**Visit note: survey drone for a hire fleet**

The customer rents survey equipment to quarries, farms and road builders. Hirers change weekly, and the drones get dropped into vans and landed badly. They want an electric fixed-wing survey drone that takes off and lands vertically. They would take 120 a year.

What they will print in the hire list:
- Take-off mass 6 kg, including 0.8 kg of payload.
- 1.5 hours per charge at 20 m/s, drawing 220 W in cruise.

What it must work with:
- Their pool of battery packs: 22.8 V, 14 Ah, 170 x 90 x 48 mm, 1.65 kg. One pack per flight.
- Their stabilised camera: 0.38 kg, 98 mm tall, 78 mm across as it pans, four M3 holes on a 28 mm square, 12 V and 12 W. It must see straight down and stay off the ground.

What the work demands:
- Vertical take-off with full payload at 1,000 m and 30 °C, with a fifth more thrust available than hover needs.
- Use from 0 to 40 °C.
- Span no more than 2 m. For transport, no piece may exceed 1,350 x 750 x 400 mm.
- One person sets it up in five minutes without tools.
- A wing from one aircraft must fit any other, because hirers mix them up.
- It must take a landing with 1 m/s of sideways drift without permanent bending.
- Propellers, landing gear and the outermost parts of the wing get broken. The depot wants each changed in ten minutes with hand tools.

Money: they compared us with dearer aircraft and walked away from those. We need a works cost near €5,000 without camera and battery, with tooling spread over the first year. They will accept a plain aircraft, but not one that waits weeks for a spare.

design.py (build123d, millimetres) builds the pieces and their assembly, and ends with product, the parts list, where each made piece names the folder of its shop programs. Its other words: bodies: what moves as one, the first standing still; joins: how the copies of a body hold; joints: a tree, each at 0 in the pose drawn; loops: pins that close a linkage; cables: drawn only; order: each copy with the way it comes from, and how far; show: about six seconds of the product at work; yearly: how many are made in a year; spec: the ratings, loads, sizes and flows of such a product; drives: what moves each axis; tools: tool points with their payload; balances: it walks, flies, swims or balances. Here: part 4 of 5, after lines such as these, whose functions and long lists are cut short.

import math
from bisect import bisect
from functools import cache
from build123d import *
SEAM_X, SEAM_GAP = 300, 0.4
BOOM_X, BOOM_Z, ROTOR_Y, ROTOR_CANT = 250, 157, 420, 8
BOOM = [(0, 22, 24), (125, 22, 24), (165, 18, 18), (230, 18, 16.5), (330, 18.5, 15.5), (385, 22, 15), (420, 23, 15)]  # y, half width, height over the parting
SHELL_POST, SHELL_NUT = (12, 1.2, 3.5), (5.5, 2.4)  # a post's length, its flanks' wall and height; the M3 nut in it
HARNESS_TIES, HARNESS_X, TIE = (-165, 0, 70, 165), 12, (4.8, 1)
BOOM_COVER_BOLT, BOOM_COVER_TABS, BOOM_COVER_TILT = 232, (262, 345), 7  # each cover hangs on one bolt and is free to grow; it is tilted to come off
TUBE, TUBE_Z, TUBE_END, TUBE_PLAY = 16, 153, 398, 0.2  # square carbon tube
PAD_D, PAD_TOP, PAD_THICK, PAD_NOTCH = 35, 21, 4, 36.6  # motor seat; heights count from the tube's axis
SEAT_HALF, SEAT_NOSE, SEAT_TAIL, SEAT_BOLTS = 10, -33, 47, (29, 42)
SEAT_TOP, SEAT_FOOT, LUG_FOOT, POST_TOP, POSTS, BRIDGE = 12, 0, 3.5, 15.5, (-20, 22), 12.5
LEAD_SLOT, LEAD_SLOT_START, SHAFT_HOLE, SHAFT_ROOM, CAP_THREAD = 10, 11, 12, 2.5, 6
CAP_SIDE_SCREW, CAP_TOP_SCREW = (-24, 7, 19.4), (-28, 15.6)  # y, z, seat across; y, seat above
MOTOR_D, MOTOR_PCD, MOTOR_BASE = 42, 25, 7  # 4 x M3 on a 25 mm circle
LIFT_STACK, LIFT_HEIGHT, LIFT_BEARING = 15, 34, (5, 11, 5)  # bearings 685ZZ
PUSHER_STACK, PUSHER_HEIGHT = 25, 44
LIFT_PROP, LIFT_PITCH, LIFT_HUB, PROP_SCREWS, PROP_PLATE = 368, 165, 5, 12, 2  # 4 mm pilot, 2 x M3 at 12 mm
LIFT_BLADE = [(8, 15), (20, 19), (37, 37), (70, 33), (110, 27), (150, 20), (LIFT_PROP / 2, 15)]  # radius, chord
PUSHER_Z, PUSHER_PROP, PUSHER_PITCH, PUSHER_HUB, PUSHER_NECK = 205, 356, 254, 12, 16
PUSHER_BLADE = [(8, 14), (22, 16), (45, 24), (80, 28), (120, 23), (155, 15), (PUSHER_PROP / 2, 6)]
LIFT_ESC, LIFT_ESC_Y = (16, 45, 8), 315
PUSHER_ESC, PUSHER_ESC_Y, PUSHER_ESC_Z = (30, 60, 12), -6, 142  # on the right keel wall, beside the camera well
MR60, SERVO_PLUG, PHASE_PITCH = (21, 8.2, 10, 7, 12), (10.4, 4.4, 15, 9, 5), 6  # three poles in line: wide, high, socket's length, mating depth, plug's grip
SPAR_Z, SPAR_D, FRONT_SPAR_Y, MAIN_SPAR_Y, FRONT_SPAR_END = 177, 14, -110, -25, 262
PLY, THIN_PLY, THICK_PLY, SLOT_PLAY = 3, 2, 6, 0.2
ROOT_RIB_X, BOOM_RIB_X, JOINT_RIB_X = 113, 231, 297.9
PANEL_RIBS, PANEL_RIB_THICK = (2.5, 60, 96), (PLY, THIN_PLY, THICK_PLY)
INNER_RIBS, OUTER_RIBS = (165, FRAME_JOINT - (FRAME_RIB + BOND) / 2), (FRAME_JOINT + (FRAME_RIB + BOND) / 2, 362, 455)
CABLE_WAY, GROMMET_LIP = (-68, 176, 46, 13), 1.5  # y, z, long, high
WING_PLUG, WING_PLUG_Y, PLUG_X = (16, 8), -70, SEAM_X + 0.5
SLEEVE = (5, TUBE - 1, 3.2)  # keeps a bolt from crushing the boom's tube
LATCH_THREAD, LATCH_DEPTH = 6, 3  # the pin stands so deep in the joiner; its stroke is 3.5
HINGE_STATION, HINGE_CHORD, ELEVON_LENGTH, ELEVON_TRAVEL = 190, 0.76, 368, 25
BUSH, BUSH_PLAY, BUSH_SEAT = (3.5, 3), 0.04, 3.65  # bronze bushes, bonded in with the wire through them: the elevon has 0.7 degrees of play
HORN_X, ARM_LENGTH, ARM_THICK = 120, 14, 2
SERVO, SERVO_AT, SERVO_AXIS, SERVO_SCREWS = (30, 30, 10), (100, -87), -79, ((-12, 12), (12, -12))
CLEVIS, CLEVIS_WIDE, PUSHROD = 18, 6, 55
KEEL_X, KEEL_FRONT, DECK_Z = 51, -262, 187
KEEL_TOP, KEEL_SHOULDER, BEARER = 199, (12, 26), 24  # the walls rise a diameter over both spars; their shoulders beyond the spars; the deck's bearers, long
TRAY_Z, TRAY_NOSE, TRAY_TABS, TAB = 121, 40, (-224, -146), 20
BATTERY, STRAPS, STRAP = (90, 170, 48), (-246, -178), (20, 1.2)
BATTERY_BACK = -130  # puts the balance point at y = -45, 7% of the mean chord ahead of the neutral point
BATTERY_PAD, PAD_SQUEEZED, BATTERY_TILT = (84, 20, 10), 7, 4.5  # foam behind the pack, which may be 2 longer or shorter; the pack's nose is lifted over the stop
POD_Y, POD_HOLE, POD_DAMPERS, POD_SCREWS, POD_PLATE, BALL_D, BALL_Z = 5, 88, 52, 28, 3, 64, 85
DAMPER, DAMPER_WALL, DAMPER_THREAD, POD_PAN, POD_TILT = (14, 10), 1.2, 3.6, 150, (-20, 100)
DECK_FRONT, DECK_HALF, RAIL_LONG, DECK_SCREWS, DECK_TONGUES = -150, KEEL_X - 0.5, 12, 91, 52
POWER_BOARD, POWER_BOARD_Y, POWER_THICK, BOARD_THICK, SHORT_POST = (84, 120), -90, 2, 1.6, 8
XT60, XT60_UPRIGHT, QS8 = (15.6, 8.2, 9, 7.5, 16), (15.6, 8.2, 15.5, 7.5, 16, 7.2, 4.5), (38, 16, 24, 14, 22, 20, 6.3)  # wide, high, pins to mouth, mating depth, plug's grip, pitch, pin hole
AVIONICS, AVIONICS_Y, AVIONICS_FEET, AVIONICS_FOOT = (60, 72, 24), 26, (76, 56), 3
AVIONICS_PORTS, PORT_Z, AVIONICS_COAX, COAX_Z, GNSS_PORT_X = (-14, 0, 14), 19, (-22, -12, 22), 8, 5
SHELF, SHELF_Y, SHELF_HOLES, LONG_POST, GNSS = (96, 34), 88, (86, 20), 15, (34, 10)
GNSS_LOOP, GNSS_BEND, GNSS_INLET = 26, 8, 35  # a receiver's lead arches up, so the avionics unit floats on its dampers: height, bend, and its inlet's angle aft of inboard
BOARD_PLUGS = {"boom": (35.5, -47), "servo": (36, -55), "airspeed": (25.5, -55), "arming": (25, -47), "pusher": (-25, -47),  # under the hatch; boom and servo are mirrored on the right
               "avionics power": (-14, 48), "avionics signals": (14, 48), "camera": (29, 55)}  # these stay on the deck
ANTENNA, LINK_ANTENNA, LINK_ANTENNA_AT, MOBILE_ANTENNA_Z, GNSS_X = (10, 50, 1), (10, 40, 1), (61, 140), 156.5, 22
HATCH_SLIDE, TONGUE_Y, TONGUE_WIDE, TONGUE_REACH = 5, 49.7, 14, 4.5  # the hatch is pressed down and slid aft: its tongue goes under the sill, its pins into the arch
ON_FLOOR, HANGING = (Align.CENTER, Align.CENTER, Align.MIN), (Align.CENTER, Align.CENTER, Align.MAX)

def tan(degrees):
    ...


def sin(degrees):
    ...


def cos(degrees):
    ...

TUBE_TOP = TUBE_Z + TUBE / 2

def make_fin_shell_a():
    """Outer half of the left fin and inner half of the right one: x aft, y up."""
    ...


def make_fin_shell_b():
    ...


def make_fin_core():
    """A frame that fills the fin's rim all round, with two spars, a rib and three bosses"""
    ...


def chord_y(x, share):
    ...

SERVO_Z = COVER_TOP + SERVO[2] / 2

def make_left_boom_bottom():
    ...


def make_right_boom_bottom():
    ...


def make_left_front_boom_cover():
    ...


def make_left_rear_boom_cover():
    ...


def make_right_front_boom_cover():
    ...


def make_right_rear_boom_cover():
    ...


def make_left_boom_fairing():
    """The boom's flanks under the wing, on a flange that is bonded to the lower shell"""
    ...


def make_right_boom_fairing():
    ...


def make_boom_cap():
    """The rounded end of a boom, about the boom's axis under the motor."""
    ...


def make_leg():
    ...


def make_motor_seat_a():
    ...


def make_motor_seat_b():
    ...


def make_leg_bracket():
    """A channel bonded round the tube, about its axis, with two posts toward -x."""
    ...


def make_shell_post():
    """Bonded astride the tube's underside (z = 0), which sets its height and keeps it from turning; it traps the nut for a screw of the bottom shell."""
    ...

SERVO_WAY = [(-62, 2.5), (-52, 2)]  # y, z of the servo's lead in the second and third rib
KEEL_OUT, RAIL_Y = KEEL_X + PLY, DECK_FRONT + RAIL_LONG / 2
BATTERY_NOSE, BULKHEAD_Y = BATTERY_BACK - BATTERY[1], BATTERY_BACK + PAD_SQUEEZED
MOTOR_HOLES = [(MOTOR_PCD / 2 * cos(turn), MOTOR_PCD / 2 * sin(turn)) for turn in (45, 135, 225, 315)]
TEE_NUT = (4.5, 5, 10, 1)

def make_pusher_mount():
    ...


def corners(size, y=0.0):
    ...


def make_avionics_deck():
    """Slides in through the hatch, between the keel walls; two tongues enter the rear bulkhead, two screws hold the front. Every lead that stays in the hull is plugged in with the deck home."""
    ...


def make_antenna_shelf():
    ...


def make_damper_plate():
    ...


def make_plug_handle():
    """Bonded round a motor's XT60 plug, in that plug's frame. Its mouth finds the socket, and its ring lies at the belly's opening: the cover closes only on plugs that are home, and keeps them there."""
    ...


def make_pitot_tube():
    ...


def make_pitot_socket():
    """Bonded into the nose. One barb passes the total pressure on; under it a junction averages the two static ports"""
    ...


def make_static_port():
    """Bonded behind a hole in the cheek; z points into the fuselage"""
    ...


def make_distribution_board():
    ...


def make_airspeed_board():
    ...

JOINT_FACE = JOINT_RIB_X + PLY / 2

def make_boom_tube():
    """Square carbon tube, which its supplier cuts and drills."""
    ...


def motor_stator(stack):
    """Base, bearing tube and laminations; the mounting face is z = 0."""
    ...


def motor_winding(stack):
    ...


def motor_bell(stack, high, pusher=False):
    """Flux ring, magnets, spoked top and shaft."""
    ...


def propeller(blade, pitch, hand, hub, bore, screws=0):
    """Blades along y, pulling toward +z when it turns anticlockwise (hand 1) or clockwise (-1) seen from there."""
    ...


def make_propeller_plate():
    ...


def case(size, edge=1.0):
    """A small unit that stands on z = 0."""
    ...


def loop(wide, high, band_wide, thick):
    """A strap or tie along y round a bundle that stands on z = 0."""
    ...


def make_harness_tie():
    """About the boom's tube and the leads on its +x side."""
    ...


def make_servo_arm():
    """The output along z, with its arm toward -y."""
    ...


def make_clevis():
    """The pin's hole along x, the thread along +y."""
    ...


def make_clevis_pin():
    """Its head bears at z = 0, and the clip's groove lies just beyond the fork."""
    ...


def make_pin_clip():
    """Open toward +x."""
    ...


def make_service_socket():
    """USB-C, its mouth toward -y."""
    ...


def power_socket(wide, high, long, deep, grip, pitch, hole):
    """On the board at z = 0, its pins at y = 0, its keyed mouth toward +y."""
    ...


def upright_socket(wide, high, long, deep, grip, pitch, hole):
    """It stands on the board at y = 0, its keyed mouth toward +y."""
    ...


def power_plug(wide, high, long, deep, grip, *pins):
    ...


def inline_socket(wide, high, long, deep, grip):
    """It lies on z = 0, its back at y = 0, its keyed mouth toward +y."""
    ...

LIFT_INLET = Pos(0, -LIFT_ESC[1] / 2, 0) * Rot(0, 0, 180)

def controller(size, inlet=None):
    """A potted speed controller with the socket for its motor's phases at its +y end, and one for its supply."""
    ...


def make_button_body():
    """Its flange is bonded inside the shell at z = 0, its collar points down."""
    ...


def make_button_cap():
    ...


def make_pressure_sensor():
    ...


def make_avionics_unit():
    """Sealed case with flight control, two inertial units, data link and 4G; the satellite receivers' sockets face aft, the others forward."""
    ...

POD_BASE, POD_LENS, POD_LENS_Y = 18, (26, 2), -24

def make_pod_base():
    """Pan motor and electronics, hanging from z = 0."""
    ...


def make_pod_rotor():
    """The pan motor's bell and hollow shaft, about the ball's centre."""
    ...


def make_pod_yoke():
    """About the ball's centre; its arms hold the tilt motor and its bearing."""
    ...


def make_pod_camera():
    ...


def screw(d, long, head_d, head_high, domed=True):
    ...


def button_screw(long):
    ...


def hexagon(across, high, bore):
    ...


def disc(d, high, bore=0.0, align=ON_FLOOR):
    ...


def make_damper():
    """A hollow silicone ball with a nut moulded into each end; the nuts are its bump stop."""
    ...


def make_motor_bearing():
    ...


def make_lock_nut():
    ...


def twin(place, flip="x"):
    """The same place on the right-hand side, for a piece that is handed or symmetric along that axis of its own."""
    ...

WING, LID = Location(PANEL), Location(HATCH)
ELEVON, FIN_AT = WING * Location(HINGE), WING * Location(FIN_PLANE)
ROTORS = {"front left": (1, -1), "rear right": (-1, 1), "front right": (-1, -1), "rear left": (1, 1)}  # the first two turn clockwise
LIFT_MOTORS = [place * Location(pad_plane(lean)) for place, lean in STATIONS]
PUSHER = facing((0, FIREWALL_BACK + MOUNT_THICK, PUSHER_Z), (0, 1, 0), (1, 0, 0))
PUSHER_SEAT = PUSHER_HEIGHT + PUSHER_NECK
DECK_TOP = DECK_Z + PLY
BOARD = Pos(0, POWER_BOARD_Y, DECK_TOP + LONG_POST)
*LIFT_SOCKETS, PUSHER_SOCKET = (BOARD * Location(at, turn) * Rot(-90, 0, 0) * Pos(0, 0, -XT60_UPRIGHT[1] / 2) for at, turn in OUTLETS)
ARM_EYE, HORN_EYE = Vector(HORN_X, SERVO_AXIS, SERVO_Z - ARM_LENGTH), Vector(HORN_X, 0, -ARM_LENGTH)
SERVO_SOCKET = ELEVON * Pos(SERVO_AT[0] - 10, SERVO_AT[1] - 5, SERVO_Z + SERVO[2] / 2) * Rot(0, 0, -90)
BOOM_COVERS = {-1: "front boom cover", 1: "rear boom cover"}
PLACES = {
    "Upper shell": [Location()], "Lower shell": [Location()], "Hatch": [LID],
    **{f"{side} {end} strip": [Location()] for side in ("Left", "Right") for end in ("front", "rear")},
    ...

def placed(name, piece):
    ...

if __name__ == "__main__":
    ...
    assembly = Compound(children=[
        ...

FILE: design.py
        *placed("Servo arm", make_servo_arm()),  # Servo arm
        *placed("Servo socket", inline_socket(*SERVO_PLUG)),  # Servo socket
        *placed("Servo plug", power_plug(*SERVO_PLUG)),  # Servo plug
        *placed("Servo screw with nylon patch", screw(2, 5, 3.8, 2, domed=False)),  # Servo screw with nylon patch
        *placed("Pushrod", disc(2, PUSHROD, align=HANGING)),  # Pushrod
        *placed("Clevis", make_clevis()),  # Clevis
        *placed("Clevis pin", make_clevis_pin()),  # Clevis pin
        *placed("Pin clip", make_pin_clip()),  # Pin clip
        *placed("Clevis nut", hexagon(4, 1.6, 2)),  # Clevis nut
        *placed("Fin shell A", make_fin_shell_a()),  # Fin shell A
        *placed("Fin shell B", make_fin_shell_b()),  # Fin shell B
        *placed("Fin core", make_fin_core()),  # Fin core
        *placed("Fin screw with thread lock", button_screw(12)),  # Fin screw with thread lock
        *placed("Fin insert", disc(4, 6, 3, HANGING)),  # Fin insert
        *placed("Boom tube", make_boom_tube()),  # Boom tube
        PLACES["Left front boom cover"][0] * make_left_front_boom_cover(),  # Left front boom cover-1
        PLACES["Left rear boom cover"][0] * make_left_rear_boom_cover(),  # Left rear boom cover-1
        PLACES["Left boom fairing"][0] * make_left_boom_fairing(),  # Left boom fairing-1
        PLACES["Left boom bottom"][0] * make_left_boom_bottom(),  # Left boom bottom-1
        PLACES["Right front boom cover"][0] * make_right_front_boom_cover(),  # Right front boom cover-1
        PLACES["Right rear boom cover"][0] * make_right_rear_boom_cover(),  # Right rear boom cover-1
        PLACES["Right boom fairing"][0] * make_right_boom_fairing(),  # Right boom fairing-1
        PLACES["Right boom bottom"][0] * make_right_boom_bottom(),  # Right boom bottom-1
        *placed("Tube sleeve", disc(*SLEEVE)),  # Tube sleeve
        *placed("Boom cover insert", disc(4, 6, 3, HANGING)),  # Boom cover insert
        *placed("Boom cover washer", disc(7, 0.5, 3.2)),  # Boom cover washer
        *placed("Boom cover bolt with nylon patch", button_screw(25)),  # Boom cover bolt with nylon patch
        *placed("Shell post", make_shell_post()),  # Shell post
        *placed("Shell nut", hexagon(*SHELL_NUT, 3)),  # Shell nut
        *placed("Shell washer", disc(9, 1, 3.2)),  # Shell washer
        *placed("Shell screw with nylon patch", button_screw(8)),  # Shell screw with nylon patch
        *placed("Saddle washer", disc(7, 0.5, 3.2)),  # Saddle washer
        *placed("Saddle bolt with thread lock", button_screw(25)),  # Saddle bolt with thread lock
        *placed("Motor seat A", make_motor_seat_a()),  # Motor seat A
        *placed("Motor seat B", make_motor_seat_b()),  # Motor seat B
        *placed("Seat washer", disc(7, 0.5, 3.2)),  # Seat washer
        *placed("Seat bolt with thread lock", button_screw(20)),  # Seat bolt with thread lock
        *placed("Boom cap", make_boom_cap()),  # Boom cap
        *placed("Cap side screw with thread lock", button_screw(14)),  # Cap side screw with thread lock
        *placed("Cap top screw with thread lock", button_screw(10)),  # Cap top screw with thread lock
        *placed("Leg bracket", make_leg_bracket()),  # Leg bracket
        *placed("Leg", make_leg()),  # Leg
        *placed("Leg screw with thread lock", button_screw(16)),  # Leg screw with thread lock
        *placed("Harness tie", make_harness_tie()),  # Harness tie
        *placed("Lift phase plug", power_plug(*MR60)),  # Lift phase plug
        *placed("Controller plug", power_plug(*XT60)),  # Controller plug
        *placed("Lift controller", controller(LIFT_ESC, LIFT_INLET)),  # Lift controller
        *placed("Controller tie", loop(TUBE, TUBE + LIFT_ESC[2], *TIE)),  # Controller tie
        *placed("Lift stator", motor_stator(LIFT_STACK)),  # Lift stator
        *placed("Lift winding", motor_winding(LIFT_STACK)),  # Lift winding
        *placed("Lift bell", motor_bell(LIFT_STACK, LIFT_HEIGHT)),  # Lift bell
        *placed("Lift bearing", make_motor_bearing()),  # Lift bearing
        *placed("Lift motor screw with thread lock", button_screw(10)),  # Lift motor screw with thread lock
        *placed("Clockwise propeller", propeller(LIFT_BLADE, LIFT_PITCH, -1, LIFT_HUB, 4.05, PROP_SCREWS)),  # Clockwise propeller
        *placed("Anticlockwise propeller", propeller(LIFT_BLADE, LIFT_PITCH, 1, LIFT_HUB, 4.05, PROP_SCREWS)),  # Anticlockwise propeller
        *placed("Propeller plate", make_propeller_plate()),  # Propeller plate
        *placed("Propeller screw with thread lock", button_screw(12)),  # Propeller screw with thread lock
        PLACES["Pusher mount"][0] * make_pusher_mount(),  # Pusher mount-1
        *placed("Mount screw with thread lock", button_screw(10)),  # Mount screw with thread lock
        PLACES["Pusher stator"][0] * motor_stator(PUSHER_STACK),  # Pusher stator-1
        PLACES["Pusher winding"][0] * motor_winding(PUSHER_STACK),  # Pusher winding-1
        PLACES["Pusher bell"][0] * motor_bell(PUSHER_STACK, PUSHER_HEIGHT, pusher=True),  # Pusher bell-1
        *placed("Pusher bearing", make_motor_bearing()),  # Pusher bearing
        *placed("Pusher motor screw with thread lock", button_screw(8)),  # Pusher motor screw with thread lock
        PLACES["Pusher propeller"][0] * propeller(PUSHER_BLADE, PUSHER_PITCH, -1, PUSHER_HUB, 6.05),  # Pusher propeller-1
        PLACES["Pusher washer"][0] * disc(12, 1.6, 6.4),  # Pusher washer-1
        PLACES["Pusher nut"][0] * make_lock_nut(),  # Pusher nut-1
        PLACES["Pusher controller"][0] * controller(PUSHER_ESC),  # Pusher controller-1
        PLACES["Pusher tie"][0] * loop(PUSHER_ESC[0], PUSHER_ESC[2] + PLY, *TIE),  # Pusher tie-1
        PLACES["Pusher phase plug"][0] * power_plug(*MR60),  # Pusher phase plug-1
        PLACES["Avionics deck"][0] * make_avionics_deck(),  # Avionics deck-1
        *placed("Deck screw with thread lock", button_screw(10)),  # Deck screw with thread lock
        *placed("Board spacer", hexagon(5.5, LONG_POST, 3)),  # Board spacer
        *placed("Shelf spacer", hexagon(5.5, LONG_POST, 3)),  # Shelf spacer
        *placed("Avionics damper", make_damper()),  # Avionics damper
        *placed("Spacer screw with thread lock", button_screw(6)),  # Spacer screw with thread lock
        *placed("Unit screw with thread lock", button_screw(6)),  # Unit screw with thread lock
        PLACES["Distribution board"][0] * make_distribution_board(),  # Distribution board-1
        *placed("Lift socket", upright_socket(*XT60_UPRIGHT)),  # Lift socket
        *placed("Lift plug", power_plug(*XT60_UPRIGHT)),  # Lift plug
        PLACES["Pusher socket"][0] * upright_socket(*XT60_UPRIGHT),  # Pusher socket-1
        PLACES["Pusher plug"][0] * power_plug(*XT60_UPRIGHT),  # Pusher plug-1
        *placed("Plug handle", make_plug_handle()),  # Plug handle
        PLACES["Service socket"][0] * make_service_socket(),  # Service socket-1
        PLACES["Battery socket"][0] * power_socket(*QS8),  # Battery socket-1
        PLACES["Battery plug"][0] * power_plug(*QS8),  # Battery plug-1
        PLACES["Avionics unit"][0] * make_avionics_unit(),  # Avionics unit-1
        PLACES["Antenna shelf"][0] * make_antenna_shelf(),  # Antenna shelf-1
        *placed("Satellite receiver", disc(*GNSS)),  # Satellite receiver
        *placed("Link antenna", case(LINK_ANTENNA, 0.3)),  # Link antenna
        PLACES["Mobile antenna"][0] * case(ANTENNA, 0.3),  # Mobile antenna-1
        PLACES["Battery"][0] * case(BATTERY, 3),  # Battery-1
        *placed("Battery strap", loop(BATTERY[0], BATTERY[2] + PLY, *STRAP)),  # Battery strap
        *placed("Pod damper", make_damper()),  # Pod damper
        *placed("Floor screw with thread lock", button_screw(6)),  # Floor screw with thread lock
        PLACES["Damper plate"][0] * make_damper_plate(),  # Damper plate-1
        *placed("Plate screw with thread lock", button_screw(6)),  # Plate screw with thread lock
        *placed("Pod screw with thread lock", button_screw(8)),  # Pod screw with thread lock
        PLACES["Pod base"][0] * make_pod_base(),  # Pod base-1
        PLACES["Pod rotor"][0] * make_pod_rotor(),  # Pod rotor-1
        PLACES["Pod yoke"][0] * make_pod_yoke(),  # Pod yoke-1
        PLACES["Pod camera"][0] * make_pod_camera(),  # Pod camera-1
        PLACES["Pod lens"][0] * disc(*POD_LENS),  # Pod lens-1
        PLACES["Button body"][0] * make_button_body(),  # Button body-1
        PLACES["Button cap"][0] * make_button_cap(),  # Button cap-1
        PLACES["Pitot tube"][0] * make_pitot_tube(),  # Pitot tube-1
        PLACES["Pitot socket"][0] * make_pitot_socket(),  # Pitot socket-1
        *placed("Static port", make_static_port()),  # Static port
        PLACES["Airspeed board"][0] * make_airspeed_board(),  # Airspeed board-1
        PLACES["Pressure sensor"][0] * make_pressure_sensor(),  # Pressure sensor-1
        *placed("Nose spacer", hexagon(5.5, SHORT_POST, 3)),  # Nose spacer
        *placed("Nose screw with thread lock", button_screw(6)),  # Nose screw with thread lock
        *placed("Airspeed screw with thread lock", button_screw(6)),  # Airspeed screw with thread lock
    ])


# ================================================================ the product
def of(*names, x=0, y=0):
    """The copies of these pieces; x and y pick a side and an end."""
    return [f"{name}-{k + 1}" for name in names for k, place in enumerate(PLACES[name]) if place.position.X * x >= 0 and place.position.Y * y >= 0]


def place_of(copy):
    name, number = copy.rsplit("-", 1)
    return PLACES[name][int(number) - 1]


def numbers(vector):
    return [round(v, 4) + 0.0 for v in vector]


def point(place, *at):
    return numbers((place * Pos(*at)).position)


def axis(place, *way):
    return numbers((place * Pos(*way)).position - place.position)


def joined(how, ones, others):
    return [[one, other, how] for one in ones for other in others]


def paired(how, ones, others):
    return [[one, other, how] for one, other in zip(ones, others, strict=True)]


def put(copies, way=None, travel=40):
    return {"put": copies, "from": list(way), "travel": travel} if way else {"put": copies}


def driven(copies, travel=30, way=(0, 0, 1)):
    """Steps for pieces that go in along an axis of their own; those that lie alike share one."""
    ways = {}
    for copy in copies:
        ways.setdefault(tuple(axis(place_of(copy), *way)), []).append(copy)
    return [put(alike, along, travel) for along, alike in ways.items()]


def group(name, steps, way=None, travel=0, **path):
    return [{"group": name, "steps": steps}, put([f"@{name}"], way, travel) | path]


def made(material, finish, *names):
    return {name: {"folder": name.lower().replace(" ", "_"), "material": material, "finish": finish} for name in names}


def bought(what, *names, **more):
    return {name: {"bought": what, **more} for name in names}


def tapped(d, pitch, holes, low, high):
    return [{"male": False, "d": d, "pitch": pitch, "from": [x, y, low], "to": [x, y, high]} for x, y in holes]


UP, DOWN, AFT, FORWARD = (0, 0, 1), (0, 0, -1), (0, 1, 0), (0, -1, 0)
SIDES = {"left": 1, "right": -1}


def pairs(*names):
    return [f"{side} {name}" for side in ("Left", "Right") for name in names]


LIFT_MOTOR, PUSHER_MOTOR = "brushless outrunner motor 3515, 460 rpm/V, 6S, 35 A peak", "brushless outrunner motor 3525, 420 rpm/V, 6S, 800 W, 45 A peak"
SERVO_UNIT, LATCH_UNIT, POD_UNIT = "digital wing servo 30 x 30 x 10, 5 V 1 A, 0.6 N m", "sprung index plunger M6, 3 mm pin, 3.5 mm stroke", "camera gimbal with a servo motor on both axes, 4K, 14x zoom, 12 V 12 W"
BUTTON_UNIT = "arming push button 7 mm, IP67, 5 V 50 mA"
CARBON = {"material": "carbon fibre", "finish": "#1c1c1e plastic"}
PIECES = {
    **made("ASA", "white paint", "Upper shell", "Lower shell", "Hatch", *pairs("top skin", "bottom skin", "boom bottom"), "Fin shell A", "Fin shell B"),
    **made("PA12", "white paint", *pairs("wing tip", "elevon", *BOOM_COVERS.values(), "boom fairing"), "Boom cap", "Belly cover"),
    **made("PA12", "white plastic", *pairs("front strip", "rear strip", "inner frame", "outer frame", "hinge spar", "servo frame"), "Fin core", "Pitot socket", "Static port", "Hatch tongue", "Belly frame",
           "Shell post", "Lead guard", "Plug seat", "Plug handle"),
    "Socket seat": {"folder": "plug_seat", "material": "PA12", "finish": "white plastic"},
    **made("ASA", "white plastic", "Servo cover"),
    **made("foam", "dark grey foam", "Hatch gasket", "Rear gasket", "Battery pad"),
    **made("plywood", "plywood", "Root rib", "Boom rib", "Joint rib", "Panel root rib", "Pin rib", "Joiner rib", "Keel wall", "Battery tray", "Battery stop", "Payload floor", "Nose bulkhead",
           "Battery bulkhead", "Rear bulkhead", "Firewall", "Deck rail", "Avionics deck", "Antenna shelf", "Hatch sill", "Hatch frame", "Hatch arch", "Hatch former", "Tail web", "Deck bearer"),
    **made("aluminium 6061-T6", "black anodised", "Motor seat A", "Motor seat B", "Leg bracket", "Saddle", "Latch collar", "Pitot tube", "Pusher mount", "Damper plate"),
    **made("aluminium 7075-T6", "black anodised", "Leg"),
    **made("stainless steel 304", "stainless steel", "Hinge wire"),
    **made("FR4", "green plastic", "Distribution board", "Airspeed board"),
    **bought("carbon tube 14 x 12, 524 long", "Front spar", grams=33, **CARBON),
    **bought("carbon socket tube 14 x 12.1, 601 long", "Main spar", grams=36, **CARBON),
    **bought("carbon socket tube 8 x 6.1, 69 long", "Rear socket", grams=2.3, **CARBON),
    **bought("carbon tube 10 x 8, 590 long", "Panel spar", grams=26, **CARBON),
    **bought("carbon tube 12 x 8, 230 long", "Joiner", grams=22, **CARBON),
    **bought("carbon rod 6, 129 long", "Rear pin", grams=5.7, **CARBON),
    **bought("square carbon tube 16 x 16 x 1, 796 long", "Boom tube", grams=74, **CARBON),
    **bought(LIFT_MOTOR, "Lift stator", material="steel", finish="black anodised", grams=68, threads=tapped(3, 0.5, MOTOR_HOLES, 0, MOTOR_BASE)),
    **bought(LIFT_MOTOR, "Lift winding", material="copper", finish="copper", grams=28),
    **bought(LIFT_MOTOR, "Lift bearing", material="steel", finish="steel", grams=2),
    **bought(LIFT_MOTOR, "Lift bell", material="steel", finish="black anodised", grams=50, threads=tapped(3, 0.5, [(0, PROP_SCREWS / 2), (0, -PROP_SCREWS / 2)], LIFT_HEIGHT, LIFT_HEIGHT - 6)),
    **bought(PUSHER_MOTOR, "Pusher stator", material="steel", finish="black anodised", grams=96, threads=tapped(3, 0.5, MOTOR_HOLES, 0, MOTOR_BASE)),
    **bought(PUSHER_MOTOR, "Pusher winding", material="copper", finish="copper", grams=40),
    **bought(PUSHER_MOTOR, "Pusher bearing", material="steel", finish="steel", grams=2),
    **bought(PUSHER_MOTOR, "Pusher bell", material="steel", finish="black anodised", grams=74, threads=[{"male": True, "d": 6, "pitch": 1, "from": [0, 0, PUSHER_SEAT + PUSHER_HUB], "to": [0, 0, PUSHER_SEAT + PUSHER_HUB + 11]}]),
    **bought("carbon propeller 14.5 x 6.5, clockwise", "Clockwise propeller", grams=20, **CARBON),
    **bought("carbon propeller 14.5 x 6.5, anticlockwise", "Anticlockwise propeller", grams=20, **CARBON),
    **bought("pusher propeller 14 x 10, anticlockwise from behind", "Pusher propeller", grams=34, **CARBON),
    **bought("propeller cover plate, 2 x M3 at 12", "Propeller plate", material="aluminium 6061-T6", finish="aluminium", grams=1.4),
    **bought("brushless speed controller 6S 40 A, potted, IP67, XT60 and MR60 sockets", "Lift controller", material="FR4", finish="black plastic", grams=21),
    **bought("brushless speed controller 6S 60 A, potted, IP67, MR60 socket", "Pusher controller", material="FR4", finish="black plastic", grams=52),
    **bought("MR60 cable plug, 3 poles, 60 A", "Lift phase plug", "Pusher phase plug", material="PA6", finish="yellow plastic", grams=4),
    **bought("servo lead socket, 3 poles, 3 A", "Servo socket", material="PA6", finish="black plastic", grams=0.5),
    **bought("servo lead plug, 3 poles, 3 A", "Servo plug", material="PA6", finish="black plastic", grams=0.4),
    **bought("oval grommet for a 46 x 13 hole", "Cable grommet", material="rubber", finish="black rubber", grams=1),
    **bought("cable tie 4.8 x 120", "Controller tie", "Pusher tie", "Harness tie", "Guard tie", material="PA6", finish="black plastic", grams=0.6, flexible=True),
    **bought("adhesive cable clip 10 x 10, for leads to 2.6", "Lead clip", material="PA6", finish="black plastic", grams=0.2),
    **bought("USB-C socket on a lead, 5 V", "Service socket", material="PA6", finish="black plastic", grams=2),
    **bought(SERVO_UNIT, "Servo case", material="aluminium 6061-T6", finish="black anodised", grams=24, threads=tapped(2, 0.4, SERVO_SCREWS, -SERVO[2] / 2, SERVO[2] / 2)),
    **bought(SERVO_UNIT, "Servo arm", material="aluminium 6061-T6", finish="black anodised", grams=2),
    **bought("clevis M2", "Clevis", material="aluminium 6061-T6", finish="aluminium", grams=0.9, threads=[{"male": False, "d": 2, "pitch": 0.4, "from": [0, CLEVIS, 0], "to": [0, 10, 0]}]),
    **bought(f"ROD M2x{PUSHROD}", "Pushrod"),
    **bought("ISO4032 M2", "Clevis nut"),
    **bought("headed clevis pin 2 x 7.6, grooved for a clip", "Clevis pin", material="stainless steel 303", finish="stainless steel", grams=0.24),
    **bought("DIN6799 1.5", "Pin clip"),
    **bought("ISO4032 M3", "Shell nut"),
    **bought("ISO2338 3x10", "Hatch pin", "Saddle dowel"),
    **bought("bronze bush 2 x 3.5 x 3", "Elevon bush", "Hinge bush", material="sintered bronze", finish="bronze", grams=0.13),
    **bought("bronze bush 2 x 3.5 x 2", "Horn bush", material="sintered bronze", finish="bronze", grams=0.09),
    **bought(LATCH_UNIT, "Latch body", material="stainless steel 303", finish="stainless steel", grams=3, threads=[{"male": True, "d": 6, "pitch": 1, "from": [0, 0, 0], "to": [0, 0, LATCH_THREAD]}]),
    **bought(LATCH_UNIT, "Latch pin", material="stainless steel 303", finish="stainless steel", grams=2),
    **bought("blind-mate panel socket with two ears, 3 poles, 3 A", "Wing socket", material="PA6", finish="black plastic", grams=2),
    **bought("blind-mate panel plug with two ears, 3 poles, 3 A", "Wing plug", material="PA6", finish="black plastic", grams=2),
    **bought("XT60 upright board socket, 60 A", "Lift socket", "Pusher socket", material="PA6", finish="yellow plastic", grams=3.5),
    **bought("XT60 cable plug, 60 A", "Lift plug", "Pusher plug", "Controller plug", material="PA6", finish="yellow plastic", grams=3.5),
    **bought("QS8 board socket, 110 A, 300 A peak", "Battery socket", material="PA6", finish="black plastic", grams=20),
    **bought("QS8-S anti-spark cable plug, 110 A, 300 A peak", "Battery plug", material="PA6", finish="black plastic", grams=20),
    **bought("lithium battery pack 6S 22.8 V 14000 mAh 15C, with 250 A fuse, protection and thermistor", "Battery", material="PVC", finish="dark grey plastic", grams=1650),
    **bought("hook-and-loop strap 20 x 350", "Battery strap", material="fabric", finish="black fabric", grams=6),
    **bought("autopilot with data link and 4G, IP67, 5 V 10 W", "Avionics unit", material="aluminium 6061-T6", finish="dark grey paint", grams=150),
    **bought("GNSS receiver with compass, its patch on a ground plane, 34 x 10, CAN, 5 V", "Satellite receiver", material="ABS", finish="black plastic", grams=18),
    **bought("adhesive data link antenna 40 x 10", "Link antenna", material="FR4", finish="black plastic", grams=1.5),
    **bought("adhesive 4G antenna 50 x 10", "Mobile antenna", material="FR4", finish="black plastic", grams=1.5),
    **bought("differential pressure sensor XGZP6897D, 5 V", "Pressure sensor", material="PA6", finish="black plastic", grams=0.6),
    **bought(POD_UNIT, "Pod base", material="aluminium 6061-T6", finish="dark grey paint", grams=90, threads=tapped(3, 0.5, corners((POD_SCREWS,) * 2), 0, -6)),
    **bought(POD_UNIT, "Pod rotor", material="aluminium 6061-T6", finish="dark grey paint", grams=40),
    **bought(POD_UNIT, "Pod yoke", material="aluminium 6061-T6", finish="dark grey paint", grams=50),
    **bought(POD_UNIT, "Pod camera", material="aluminium 6061-T6", finish="dark grey paint", grams=200),
    **bought(POD_UNIT, "Pod lens", material="glass", finish="clear", grams=3),
    **bought(BUTTON_UNIT, "Button body", material="PA6", finish="black plastic", grams=1.2),
    **bought(BUTTON_UNIT, "Button cap", material="PA6", finish="red plastic", grams=0.2),
    **bought("spacer sleeve 5 x 3.2 x 15", "Tube sleeve", material="aluminium 6061-T6", finish="black anodised", grams=0.5),
    **bought("rubber washer 9 x 3.2 x 1", "Shell washer", material="rubber", finish="white rubber", grams=0.1),
    **{name: piece for name, rate in (("Avionics damper", 1), ("Pod damper", 3)) for piece in bought(
        f"silicone ball damper 14 x 10, M3 both ends, {rate} N/mm", name, material="steel", finish="black rubber", grams=2,
        threads=tapped(3, 0.5, [(0, 0)], 0, DAMPER_THREAD) + tapped(3, 0.5, [(0, 0)], DAMPER[1], DAMPER[1] - DAMPER_THREAD)).values()},
    **bought(f"hexagon spacer M3 x {SHORT_POST}", "Nose spacer", material="aluminium 6061-T6", finish="aluminium", grams=0.4, threads=tapped(3, 0.5, [(0, 0)], 0, SHORT_POST)),
    **bought(f"hexagon spacer M3 x {LONG_POST}", "Board spacer", "Shelf spacer", material="aluminium 6061-T6", finish="aluminium", grams=0.8, threads=tapped(3, 0.5, [(0, 0)], 0, LONG_POST)),
    **bought("tee nut M3", "Firewall nut", "Rail nut", material="steel", finish="zinc steel", grams=0.7, threads=tapped(3, 0.5, [(0, 0)], -TEE_NUT[1], TEE_NUT[3])),
    **bought("MAGNET 10x3", "Sill magnet", "Hatch magnet"),
    **bought("INSERT M3x6", "Fin insert", "Boom cover insert"),
    # Screws that pass through ASA are locked by a nylon patch, as thread lock cracks it.
    **bought("ISO7380 M3x6", "Spacer screw with thread lock", "Unit screw with thread lock", "Floor screw with thread lock", "Plate screw with thread lock", "Nose screw with thread lock", "Airspeed screw with thread lock"),
    **bought("ISO7380 M3x8", "Pusher motor screw with thread lock", "Pod screw with thread lock", "Shell screw with nylon patch"),
    **bought("ISO7380 M3x10", "Cap top screw with thread lock", "Lift motor screw with thread lock", "Mount screw with thread lock", "Deck screw with thread lock"),
    **bought("ISO7380 M3x12", "Fin screw with thread lock", "Propeller screw with thread lock"),
    **bought("ISO7380 M3x14", "Cap side screw with thread lock"),
    **bought("ISO7380 M3x16", "Leg screw with thread lock"),
    **bought("ISO7380 M3x20", "Seat bolt with thread lock"),
    **bought("ISO7380 M3x25", "Saddle bolt with thread lock", "Boom cover bolt with nylon patch"),
    **bought("ISO7089 M3", "Saddle washer", "Seat washer", "Boom cover washer"),
    **bought("ISO4762 M2x5", "Servo screw with nylon patch"),
    **bought("TAPPING 2.2x6.5", "Cover screw", "Belly screw", "Socket screw", "Plug screw"),
    **bought("ISO7089 M6", "Pusher washer"),
    **bought("ISO7040 M6", "Pusher nut"),
}

SEAT_THREADS = tapped(3, 0.5, [(0, y) for y in SEAT_BOLTS], TUBE / 2, SEAT_TOP) + tapped(3, 0.5, [(0, CAP_TOP_SCREW[0])], SEAT_TOP, LUG_FOOT)
SEAT_THREADS += [{"male": False, "d": 3, "pitch": 0.5, "from": [way * SEAT_HALF, *CAP_SIDE_SCREW[:2]], "to": [way * (SEAT_HALF - CAP_THREAD), *CAP_SIDE_SCREW[:2]]} for way in (1, -1)]
for name in ("Motor seat A", "Motor seat B"):
    PIECES[name]["threads"] = SEAT_THREADS

# ---------------------------------------------------------------- what moves
PROPELLERS = ("Clockwise propeller", "Anticlockwise propeller")
PANEL_RIB_NAMES = ("Panel root rib", "Pin rib", "Joiner rib")
BALL = [0, POD_Y, BALL_Z]
BODIES = {"frame": ["Lower shell-1"], "pusher": of("Pusher bell", "Pusher propeller", "Pusher washer", "Pusher nut"), "pod yoke": of("Pod rotor", "Pod yoke"), "camera": of("Pod camera", "Pod lens")}
JOINTS = [
    {"name": "pusher", "type": "hinge", "on": "frame", "moves": "pusher", "at": point(PUSHER, 0, 0, 0), "axis": [0, 1, 0]},  # anticlockwise from behind, so the propeller's drag tightens its nut
    {"name": "camera pan", "type": "hinge", "on": "frame", "moves": "pod yoke", "at": BALL, "axis": [0, 0, 1], "range": [-POD_PAN, POD_PAN]},
    {"name": "camera tilt", "type": "hinge", "on": "pod yoke", "moves": "camera", "at": BALL, "axis": [1, 0, 0], "range": list(POD_TILT)}]
DRIVES = [
    {"joint": "pusher", "by": of("Pusher stator", "Pusher bell"), "rated": 0.5, "peak": 0.9, "speed": 9000 * 6},
    {"joint": "camera pan", "by": of("Pod base", "Pod rotor"), "rated": 0.05, "peak": 0.1, "speed": 60},
    {"joint": "camera tilt", "by": of("Pod yoke", "Pod camera"), "rated": 0.03, "peak": 0.08, "speed": 60}]
LOOPS = []
# A lift rotor gives 30 N at 8,000 rpm and 0.54 N m on a pack that has sagged to 19.5 V: 1.6 times what a front one carries in hover with the rated payload.
for (name, (side, end)), motor in zip(ROTORS.items(), LIFT_MOTORS):
    BODIES[f"{name} rotor"] = of("Lift bell", *PROPELLERS, "Propeller plate", "Propeller screw with thread lock", x=side, y=end)
    JOINTS.append({"name": f"{name} rotor", "type": "hinge", "on": "frame", "moves": f"{name} rotor", "at": point(motor, 0, 0, 0), "axis": axis(motor, 0, 0, side * end)})
    DRIVES.append({"joint": f"{name} rotor", "by": of("Lift stator", "Lift bell", x=side, y=end), "rated": 0.45, "peak": 0.7, "speed": 8200 * 6})
for name, side in SIDES.items():
    hinge = ELEVON if side > 0 else twin(ELEVON)
    along = axis(hinge, 1, 0, 0)
    servo_at, arm_eye, horn_eye = (point(hinge, side * x, y, z) for x, y, z in ((HORN_X, SERVO_AXIS, SERVO_Z), ARM_EYE, HORN_EYE))
    BODIES |= {f"{name} elevon": of(f"{name.title()} elevon", "Elevon bush", "Horn bush", x=side), f"{name} servo arm": of("Servo arm", x=side), f"{name} pushrod": of("Pushrod", "Clevis", "Clevis nut", "Clevis pin", "Pin clip", x=side)}
    JOINTS += [
        {"name": f"{name} servo", "type": "hinge", "on": "frame", "moves": f"{name} servo arm", "at": servo_at, "axis": along, "range": [-ELEVON_TRAVEL, ELEVON_TRAVEL]},
        {"name": f"{name} pushrod", "type": "hinge", "on": f"{name} servo arm", "moves": f"{name} pushrod", "at": arm_eye, "axis": along},
        {"name": f"{name} elevon", "type": "hinge", "on": "frame", "moves": f"{name} elevon", "at": point(hinge, side * ELEVON_LENGTH / 2, 0, 0), "axis": along}]
    LOOPS.append({"between": [f"{name} pushrod", f"{name} elevon"], "at": horn_eye, "axis": along})
    DRIVES.append({"joint": f"{name} servo", "by": of("Servo case", "Servo arm", x=side), "rated": 0.35, "peak": 0.6, "speed": 400})

# ---------------------------------------------------------------- what is bonded, pressed and soldered
JOINS = [
    *joined("glue", of("Lower shell"), of("Upper shell", "Keel wall", "Nose bulkhead", "Battery bulkhead", "Pitot socket", "Static port", "Button body", "Belly frame", *pairs("boom fairing"))),
    *joined("glue", of("Upper shell", "Lower shell"), of(*pairs("front strip", "rear strip"), "Root rib", "Boom rib", "Joint rib", "Rear bulkhead", "Firewall", "Hatch sill")),
    *joined("glue", of("Keel wall"), of("Battery tray", "Payload floor", "Battery bulkhead", "Rear bulkhead", "Deck rail")),
    *paired("glue", of("Deck bearer"), of("Front spar", "Main spar") * 2),
    *joined("glue", of("Tail web"), of("Rear bulkhead", "Firewall")),
    *joined("glue", of("Battery tray"), of("Battery stop")),

    # The shells are held at the wing's seams and grow toward the fuselage with heat, so the root ribs are bedded on the spars in elastic adhesive.
    *joined("glue", of("Front spar", "Main spar"), of("Keel wall", "Root rib", "Boom rib", "Saddle")),
    *joined("glue", of("Main spar"), of("Latch collar", "Joint rib")),
    *paired("glue", of("Saddle"), of("Saddle dowel")),
    *paired("glue", of("Saddle"), of("Lead guard")), *paired("tie", of("Lead guard"), of("Guard tie")),
    *paired("glue", of("Rear socket") * 2 + of("Socket seat"), of("Boom rib", "Joint rib", "Joint rib")),  # sockets and joiners are bonded against a master joint
    *joined("glue", of("Hatch arch"), of("Upper shell", "Hatch sill", "Rear gasket")),
    *joined("glue", of("Hatch sill"), of("Hatch gasket", "Sill magnet")),
    *joined("glue", of("Hatch frame"), of("Hatch", "Hatch former", "Hatch magnet", "Hatch tongue")),
    *joined("glue", of("Hatch former"), of("Hatch", "Hatch pin")),
    *paired("magnet", of("Hatch magnet"), of("Sill magnet")),
    *joined("glue", of("Firewall"), of("Firewall nut")),
    *joined("glue", of("Deck rail"), of("Rail nut")),
    *joined("glue", of("Pitot tube"), of("Pitot socket")),
    *joined("glue", of("Antenna shelf"), of("Satellite receiver")),
    *joined("glue", of("Battery bulkhead"), of("Link antenna", "Battery pad")),
    *joined("glue", of("Avionics deck"), of("Service socket")),
    *paired("glue", of("Lift plug", "Pusher plug"), of("Plug handle")),
    *joined("glue", of("Nose bulkhead"), of("Mobile antenna")),
    *paired("glue", of("Servo case"), of("Servo socket")),  # on foam tape
    *joined("solder", of("Distribution board"), of("Lift socket", "Pusher socket", "Battery socket")),
    *joined("solder", of("Airspeed board"), of("Pressure sensor")),
    *paired("press", of("Lift socket", "Pusher socket", "Battery socket", "Servo socket", "Lift controller", "Lift controller", "Pusher controller"),
            of("Lift plug", "Pusher plug", "Battery plug", "Servo plug", "Controller plug", "Lift phase plug", "Pusher phase plug")),
    *joined("tie", of("Battery strap"), of("Battery", "Battery tray")),  # closed by hook and loop
    *joined("tie", of("Pusher tie"), of("Pusher controller", "Keel wall", x=-1)),
    *paired("tie", of("Controller tie"), of("Lift controller")),
    *paired("snap", of("Pin clip"), of("Clevis pin")),
]
for name, side in SIDES.items():
    top, bottom, tip, spar, frame, elevon = (of(f"{name.title()} {piece}") for piece in ("top skin", "bottom skin", "wing tip", "hinge spar", "servo frame", "elevon"))
    inner, outer, *covers = (of(f"{name.title()} {piece}") for piece in ("inner frame", "outer frame", *BOOM_COVERS.values()))
    JOINS += [
        *joined("glue", top, bottom), *joined("glue", bottom, frame),
        *joined("glue", top + bottom, of(*PANEL_RIB_NAMES, x=side) + inner + outer + tip + spar),
        *joined("glue", inner, of("Joiner rib", x=side) + outer),
        *joined("glue", of("Panel spar", "Joiner", x=side), of(*PANEL_RIB_NAMES, x=side)),  # the spar slides in the frames and the tip
        *joined("glue", spar, of("Hinge bush", x=side)), *joined("glue", elevon, of("Elevon bush", "Horn bush", x=side)),
        *joined("glue", of("Rear pin", x=side), of(*PANEL_RIB_NAMES[:2], x=side)),
        *joined("glue", of("Plug seat", x=side), of("Panel root rib", x=side)),
        *joined("glue", of("Keel wall", x=side), of("Deck bearer", "Lead clip", x=side)),
        *joined("press", tip, of("Fin insert", x=side)),  # melted in
        *joined("glue", of("Fin shell A", x=side), of("Fin shell B", "Fin core", x=side)), *joined("glue", of("Fin shell B", x=side), of("Fin core", x=side)),
        *joined("glue", of("Boom tube", x=side), of("Leg bracket", "Tube sleeve", "Shell post", x=side)),
        *joined("tie", of("Boom tube", x=side), of("Controller tie", "Harness tie", x=side)),
        *paired("press", covers[0] + covers[1], of("Boom cover insert", x=side))]  # melted in


# ---------------------------------------------------------------- order of assembly
def frame_steps():
    steps = [
        put(["Keel wall-1"]), *group("tray", [put(of("Battery tray")), put(of("Battery stop"), UP)], (-1, 0, 0), 40),
        *group("floor", [put(of("Payload floor")), put(of("Pod damper"), DOWN), *driven(of("Floor screw with thread lock"))], (-1, 0, 0), 40),
        put(["Keel wall-2"], (-1, 0, 0)), put(of("Battery bulkhead"), DOWN, 80), put(of("Link antenna", "Battery pad"), FORWARD, 10), put(of("Rear bulkhead"), AFT), put(of("Tail web"), AFT),
        *group("firewall", [put(of("Firewall")), *driven(of("Firewall nut"))], AFT, 40),
        *group("rail", [put(of("Deck rail")), *driven(of("Rail nut"))], UP, 40),
        put(of("Front spar", "Main spar"), (1, 0, 0), 400), put(of("Deck bearer"), UP, 30), *driven(of("Lead clip"), 10)]
    for side in SIDES.values():
        for name, grommet in zip(("Root rib", "Boom rib"), of("Cable grommet", x=side)):
            steps += group(f"{name} {side}", [put(of(name, x=side)), put([grommet], (side, 0, 0), 10)], (side, 0, 0), 260)
        steps += [put(of(name, x=side), (side, 0, 0), 260) for name in ("Saddle", "Latch collar", "Joint rib", "Rear socket")]
    return [*steps, *driven(of("Saddle dowel"), 20), *driven(of("Socket seat"), 10, DOWN), put(of("Lead guard"), UP, 20)]


def cover_steps(name, side, end):
    """A cover comes off by tilting its end at the wing up, and drawing it from under the motor."""
    cover, insert = of(f"{name.title()} {BOOM_COVERS[end]}"), of("Boom cover insert", x=side, y=end)
    tilt = {"at": [side * BOOM_X, end * (ROTOR_Y - PAD_NOTCH / 2), BOOM_Z + BOOM[-1][2]], "axis": [-end, 0, 0], "angle": BOOM_COVER_TILT}
    return group(f"{name} {BOOM_COVERS[end]}", [put(cover), *driven(insert)], turn=tilt, path=[[0, -end * 24, 24 * tan(BOOM_COVER_TILT)], [0, 0, 70]])


def boom_steps(side):
    motors = [of("Lift stator", "Lift winding", "Lift bearing", "Lift bell", x=side, y=end) for end in (-1, 1)]
    posts = [step for post, nut in zip(of("Shell post", x=side), of("Shell nut", x=side)) for step in group(post, [put([post]), put([nut], UP, 10)], DOWN, 20)]
    return [
        put(of("Boom tube", x=side)), put(of("Tube sleeve", x=side), DOWN), *posts, put(of("Leg bracket", x=side), (-side, 0, 0)),
        *driven(of("Motor seat A", "Motor seat B", x=side), 70, FORWARD), *driven(of("Seat washer", x=side)), *driven(of("Seat bolt with thread lock", x=side)),
        *(put(motor, axis(place_of(motor[0]), *UP)) for motor in motors), *driven(of("Lift motor screw with thread lock", x=side)),
        put(of("Lift controller", x=side), UP), {"put": of("Controller tie", x=side), "in_place": "tied"}, *plug_steps(of("Lift phase plug", x=side))]


def plug_steps(plugs):
    return [{"put": [plug], "path": [axis(place_of(plug), 0, 8, 0), [0, 0, 60]]} for plug in plugs]


def closing_steps(name, side):
    """Once the boom is bolted on, its leads are drawn out to it from the belly, plugged in and tied; then it is closed."""
    return [
        *plug_steps(of("Controller plug", x=side)), {"put": of("Guard tie", "Harness tie", x=side), "in_place": "tied"},
        *cover_steps(name, side, -1), *cover_steps(name, side, 1), *driven(of("Boom cover washer", x=side)), *driven(of("Boom cover bolt with nylon patch", x=side)),
        *driven(of("Boom cap", x=side), 70, FORWARD), *driven(of("Cap side screw with thread lock", "Cap top screw with thread lock", x=side)), put(of("Leg", x=side), (-side, 0, 0), 20), *driven(of("Leg screw with thread lock", x=side)),
        put(of(f"{name.title()} boom bottom"), DOWN), *driven(of("Shell washer", x=side)), *driven(of("Shell screw with nylon patch", x=side))]


def bush_steps(bushes):
    return [{"put": [bush], "path": [axis(place_of(bush), 0, 0, BUSH[1] + 0.8), [0, 0, -25]]} for bush in bushes]


def panel_steps(name, side):
    top, bottom, tip, spar, elevon, frame, *frames = (of(f"{name.title()} {piece}") for piece in ("top skin", "bottom skin", "wing tip", "hinge spar", "elevon", "servo frame", "inner frame", "outer frame"))
    up, down, outward = axis(place_of(top[0]), *UP), axis(place_of(top[0]), *DOWN), axis(place_of(of("Panel spar", x=side)[0]), *UP)
    inner, outer = ("Fin shell B", "Fin shell A")[::side]
    fin_out, link = axis(place_of(of(outer, x=side)[0]), *UP), of("Clevis", x=side)
    return [
        put(of("Panel spar", x=side)), put(of(*PANEL_RIB_NAMES, x=side), outward, 620), *(put(one, outward, 620) for one in frames), put(tip, outward),
        put(of("Joiner", "Rear pin", x=side), (-side, 0, 0), 160), *driven(of("Plug seat", x=side), 10, DOWN),
        *group(f"{name} lower skin", [put(bottom), put(frame, up)], down, 40),
        *group(f"{name} hinge spar", [put(spar), *bush_steps(of("Hinge bush", x=side))], up, 40), put(top, up),
        put(of("Wing plug", x=side), (-side, 0, 0)), *driven(of("Plug screw", x=side)),  # its lead is drawn ahead of it, socket first, to the servo's opening
        *group(f"{name} elevon", [put(elevon), *bush_steps(of("Elevon bush", "Horn bush", x=side))], axis(place_of(elevon[0]), *AFT), 60), *driven(of("Hinge wire", x=side), 430),
        *group(f"{name} servo", [put(of("Servo cover", x=side)), put(of("Servo case", "Servo arm", x=side), up), *driven(of("Servo screw with nylon patch", x=side)),
                                 put(of("Servo socket", x=side), up), *driven(of("Servo plug", x=side), 15, AFT)], down, 40),
        *driven(of("Cover screw", x=side)),
        *group(f"{name} pushrod", [put(of("Pushrod", x=side)), *driven(of("Clevis nut", x=side), 20, DOWN), *driven(link, 20, FORWARD)], down, 30),
        *driven(of("Clevis pin", x=side), 10, DOWN), *(put([clip], axis(place_of(clip), -1, 0, 0), 4) for clip in of("Pin clip", x=side)), *driven(of("Fin insert", x=side)),
        *group(f"{name} fin", [put(of(inner, x=side)), put(of("Fin core", x=side), fin_out), put(of(outer, x=side), fin_out)], fin_out, 30),
        *driven(of("Fin screw with thread lock", x=side))]


LID_UP, BATTERY_DRAW = axis(LID, *UP), BATTERY_BACK - DECK_FRONT + 7
# Cords are laid through the ribs before the shells are closed; they draw in the ready-made leads, plugs and all, and an old lead draws in its spare.
ORDER = [
    put(of("Lower shell")), put(of("Pitot socket"), AFT), *driven(of("Static port"), 20), put(of("Button body", "Button cap"), UP, 90), put(of("Belly frame", *pairs("front strip", "rear strip")), UP, 90),
    *group("frame", frame_steps(), UP, 120),
    *group("nose unit", [put(of("Nose bulkhead")), put(of("Mobile antenna"), FORWARD), put(of("Nose spacer"), FORWARD), *driven(of("Nose screw with thread lock")),
                         *group("airspeed", [put(of("Airspeed board")), put(of("Pressure sensor"), FORWARD)], FORWARD, 20), *driven(of("Airspeed screw with thread lock"))], UP, 70),
    put(of("Pitot tube"), FORWARD, 50),
    put(of("Hatch sill"), UP, 60), put(of("Hatch arch"), UP), put(of("Upper shell"), UP, 110), put(of("Hatch gasket", "Sill magnet"), LID_UP, 20),
    {"put": of("Rear gasket"), "path": [axis(LID, 0, 0, 1.2), axis(LID, 0, -10, 0), axis(LID, 0, 0, 40)]},
    *driven(of("Wing socket")), *driven(of("Socket screw")),  # each with its lead, which is drawn in to the hatch
    put(of(*pairs("boom fairing")), DOWN),
    *(step for name, side in SIDES.items() for step in group(f"{name} boom", boom_steps(side), DOWN, 40)), *driven(of("Saddle washer")), *driven(of("Saddle bolt with thread lock")),
    *(step for name, side in SIDES.items() for step in closing_steps(name, side)),
    *group("pusher", [put(of("Pusher mount")), put(of("Pusher stator", "Pusher winding", "Pusher bearing", "Pusher bell"), AFT), *driven(of("Pusher motor screw with thread lock"))], AFT, 70),
    *driven(of("Mount screw with thread lock"), 70),
    {"put": of("Pusher controller"), "path": [[0, 0, -5], [KEEL_X - PUSHER_ESC[2] / 2, 0, 0], [0, 0, -80]]}, {"put": of("Pusher tie"), "in_place": "tied"},  # through the camera well
    {"put": of("Pusher phase plug"), "path": [[0, 9, 0], [KEEL_X - PUSHER_ESC[2] / 2, 0, 0], [0, -30, 0], [0, 0, -80]]},
    *group("deck", [
        put(of("Avionics deck")), put(of("Board spacer", "Avionics damper", "Shelf spacer", "Service socket"), UP), *driven(of("Spacer screw with thread lock")),
        *group("distribution", [put(of("Distribution board")), put(of("Battery socket"), UP), put(of("Lift socket", "Pusher socket"), DOWN)], UP, 30),
        put(of("Avionics unit", "Antenna shelf"), UP), *driven(of("Unit screw with thread lock")), put(of("Satellite receiver"), UP)],
        path=[[0, -8, 0], [0, 0, 2.5], [0, -290, 0], [0, 0, 80]]),
    *driven(of("Deck screw with thread lock"), 20),
    *(step for plug, handle in zip(of("Lift plug", "Pusher plug"), of("Plug handle")) for step in group(handle, [put([plug]), put([handle], DOWN, 30)], DOWN, 110)),
    put(of("Belly cover"), DOWN), *driven(of("Belly screw")),  # the signal plugs are mated from the top, under the hatch
    *group("pod", [put(of("Pod base", "Pod rotor", "Pod yoke", "Pod camera", "Pod lens")), put(of("Damper plate"), UP), *driven(of("Pod screw with thread lock"))], DOWN, 70),  # its two leads reach out of the belly, and are plugged into its top first
    *driven(of("Plate screw with thread lock"), 70),
    *(step for name, side in SIDES.items() for step in group(f"{name} panel", panel_steps(name, side), (side, 0, 0), 140)),
    *(put(of("Latch body", "Latch pin", x=side), DOWN, 20) for side in SIDES.values()),  # later the pin is only pulled to take a panel off
    {"put": of("Battery"), "turn": {"at": [0, BATTERY_BACK, TRAY_Z + PLY], "axis": [-1, 0, 0], "angle": BATTERY_TILT}, "path": [[0, -BATTERY_DRAW, BATTERY_DRAW * tan(BATTERY_TILT)], [0, 0, 110]]},
    {"put": of("Battery strap"), "in_place": "tied"}, *driven(of("Battery plug"), 20, AFT),
    *group("hatch", [put(of("Hatch frame")), put(of("Hatch magnet", "Hatch tongue"), axis(LID, *DOWN)), put(of("Hatch former"), LID_UP), *driven(of("Hatch pin")), put(of("Hatch"), LID_UP, 60)],
           path=[axis(LID, 0, -HATCH_SLIDE, 0), axis(LID, 0, 0, 60)]),
    *driven(of(*PROPELLERS)), *driven(of("Propeller plate")), *driven(of("Propeller screw with thread lock")),
    put(of("Pusher propeller"), AFT), put(of("Pusher washer"), AFT), put(of("Pusher nut"), AFT)]


# ---------------------------------------------------------------- harness
def lead(d, finish, *corners):
    """A cable along straight runs, with bends of four diameters' radius where there is room."""
    corners = [Vector(corner) for corner in corners]
    runs = [b - a for a, b in zip(corners, corners[1:])]
    through = [(corners[0], runs[0])]
    for k, (corner, before, after) in enumerate(zip(corners[1:], runs, runs[1:])):
        back = min(4 * d * tan(before.get_angle(after) / 2), before.length * (0.49 if k else 0.95), after.length * (0.49 if k < len(runs) - 2 else 0.95))
        through += [(corner - before.normalized() * back, before), (corner + after.normalized() * back, after)]
    return {"d": d, "finish": finish, "through": [["frame", numbers(at), numbers(way.normalized())] for at, way in (*through, (corners[-1], runs[-1]))]}


def cores(d, colours, step, corners):
    """The cores of a flat lead, side by side."""
    return [(d, f"{colour} plastic", [tuple(Vector(corner) + Vector(step) * (k - (len(colours) - 1) / 2)) for corner in corners]) for k, colour in enumerate(colours)]


def header(name, rise):
    """The first two corners of a lead that stands up from a plug on the distribution board."""
    x, y = BOARD_PLUGS[name]
    return [point(BOARD, x, y, POWER_THICK + z) for z in (4, 4 + rise)]


def beside_deck(name, x):
    """From a plug under the hatch, over the deck's edge and the front spar; mirrored, if the plug is on the right."""
    return [*((abs(x), y, z) for x, y, z in header(name, 7)), (x - 11, DECK_FRONT + 14, DECK_TOP + 25), (x, FRONT_SPAR_Y - 12, DECK_TOP + 10), (x, FRONT_SPAR_Y + 10, DECK_TOP)]


def mirrored(corners, side=-1):
    return [(side * x, y, z) for x, y, z in corners]


def behind(socket, x, reach=0, plug=XT60_UPRIGHT):
    """A point on the line of a lead that leaves a plug."""
    return point(socket, x, plug[2] + plug[4] + reach, plug[1] / 2)


AWG_8, AWG_12, AWG_14, AWG_16 = 6.5, 4.5, 3.5, 3  # over the silicone
POLES = {1: "black silicone", -1: "red silicone"}  # on a plug's bevelled side, and on its flat one
UNIT_Z, UNIT_FRONT = DECK_TOP + DAMPER[1], AVIONICS_Y - AVIONICS[1] / 2


def wing_leads(name, side):
    """Pairs and signals through the ribs, down the window and along the boom's tube; phases; servo lead, with slack to lower its cover; antennas."""
    way_z, beside, esc_z, runs = CABLE_WAY[1], BOOM_X + HARNESS_X, TUBE_TOP + XT60[1] / 2, []
    inlet_y, plug_y, roof = LIFT_ESC_Y - LIFT_ESC[1] / 2 - XT60[2] - XT60[4], LIFT_ESC_Y + LIFT_ESC[1] / 2 + MR60[2] + MR60[4], TUBE_Z + SEAT_TOP + AWG_16 / 2 + 0.1
    for end, socket, ways in zip((-1, 1), LIFT_SOCKETS, ((-78, -81.7, -84.6), (-62, -58.3, -55.4))):
        low = [(beside, end * 218, 150.2), (beside, end * 240, esc_z - 3.6), (BOOM_X + XT60_UPRIGHT[5] / 2, end * 259, esc_z), (BOOM_X + XT60_UPRIGHT[5] / 2, end * inlet_y, esc_z)]
        high = [(beside, end * 200, 153.9), (beside, end * 224, esc_z), (beside, end * 237, esc_z), (BOOM_X - XT60_UPRIGHT[5] / 2, end * 258, esc_z), (BOOM_X - XT60_UPRIGHT[5] / 2, end * inlet_y, esc_z)]
        for pin, y, along in zip((-end, end), ways, (low, high)):
            (x, from_y, z), down = (behind(socket, pin * XT60_UPRIGHT[5] / 2, reach) for reach in (0, 13))
            runs.append((AWG_14, POLES[pin * side], [(x, from_y, z), down, (KEEL_OUT + 8, from_y, down[2]), (ROOT_RIB_X - 22, y, way_z), (beside, y, way_z), (beside, y, along[0][2]), *along]))
        hug = BOOM_X + TUBE / 2 + 1.1
        runs.append((1.6, "white plastic", [*beside_deck("boom", 62 + end), (ROOT_RIB_X - 25, ways[2], way_z), (beside, ways[2], way_z), (beside, ways[2], 157), (hug, ways[2] + end * 14, 157), (hug, ways[2] + end * 30, 152),
                                            (hug, end * 275, 152), (hug + 1, end * 290, esc_z), (hug + 1, end * 300, esc_z), (BOOM_X + LIFT_ESC[0] / 2, end * 303, esc_z)]))
        for way in (-1, 0, 1):
            wide, close = BOOM_X + way * PHASE_PITCH, BOOM_X + way * (AWG_16 + 0.1)
            runs.append((AWG_16, "black silicone", [(x, end * y, z) for x, y, z in ((wide, plug_y, esc_z), (wide, plug_y + 4, esc_z), (close, plug_y + 14, roof + 0.2), (close, ROTOR_Y - 17, roof), (close, ROTOR_Y - LEAD_SLOT_START - AWG_16, TUBE_Z + PAD_TOP + 0.3))]))
    to_socket = [*beside_deck("servo", 66), (ROOT_RIB_X - 25, WING_PLUG_Y, SPAR_Z), (JOINT_FACE - 12, WING_PLUG_Y, SPAR_Z)]
    to_servo = [(SEAM_X + x, WING_PLUG_Y, SPAR_Z) for x in (9.5, 25)] + [point(WING, x + step, y, z) for x, (y, z) in zip(PANEL_RIBS[1:], SERVO_WAY) for step in (-6, 6)]
    to_servo += [point(WING, x + step, chord_y(x, 0.125), 2) for x in INNER_RIBS for step in (-6, 6)]
    middle, tail = SERVO_PLUG[1] / 2, SERVO_PLUG[2] + SERVO_PLUG[4]
    to_servo += [point(WING, *at) for at in ((263, 8, 2), (263, 56, 2), (274, 56, 2), (274, 20, 3), (284, 20, 3))] + [point(SERVO_SOCKET, 0, y, middle) for y in (-12, 0.2)]
    pigtail = [point(SERVO_SOCKET, 0, y, z) for y, z in ((tail - 0.2, middle), (tail + 11, middle), (tail + 11, -SERVO[2] / 2), (SERVO[0] / 2 + 9.8, -SERVO[2] / 2))]
    for step, corners in (((0, 1.25, 0), to_socket), ((0, 0, 1.1), to_servo), ((0, 1.25, 0), pigtail)):
        runs += cores(1, ("brown", "red", "orange"), step, corners)
    port_y, port_z = AVIONICS_Y + AVIONICS[1] / 2 + 4, UNIT_Z + 12
    rise = (GNSS_PORT_X, port_y + GNSS_BEND)
    fall, inlet = ((GNSS_X - r * cos(GNSS_INLET), SHELF_Y + r * sin(GNSS_INLET)) for r in (GNSS[0] / 2 + GNSS_BEND, GNSS[0] / 2))
    runs.append((2, "black plastic", [(GNSS_PORT_X, port_y, port_z), (*rise, port_z), (*rise, port_z + GNSS_LOOP), (*fall, port_z + GNSS_LOOP), (*fall, port_z), (*inlet, port_z)]))
    x, z = LINK_ANTENNA_AT
    runs.append((1.1, "black plastic", [*coax(AVIONICS_COAX[2], 58), (x, BULKHEAD_Y - 7, SPAR_Z), (x, BULKHEAD_Y - 0.5, SPAR_Z - 11), (x, BULKHEAD_Y - 0.5, z + LINK_ANTENNA[1] / 2)]))
    return [lead(d, finish, *mirrored(corners, side)) for d, finish, corners in runs]


def coax(x, beside):
    """From the avionics unit to the deck's edge, and forward; it goes slack as the deck is drawn out."""
    return [(x, UNIT_FRONT - 4, UNIT_Z + COAX_Z), (x, UNIT_FRONT - 8 - 100 / x, UNIT_Z + COAX_Z), (beside, UNIT_FRONT - 8 - 100 / x, KEEL_TOP + 4), (beside, FRONT_SPAR_Y - 10, DECK_TOP + 2)]
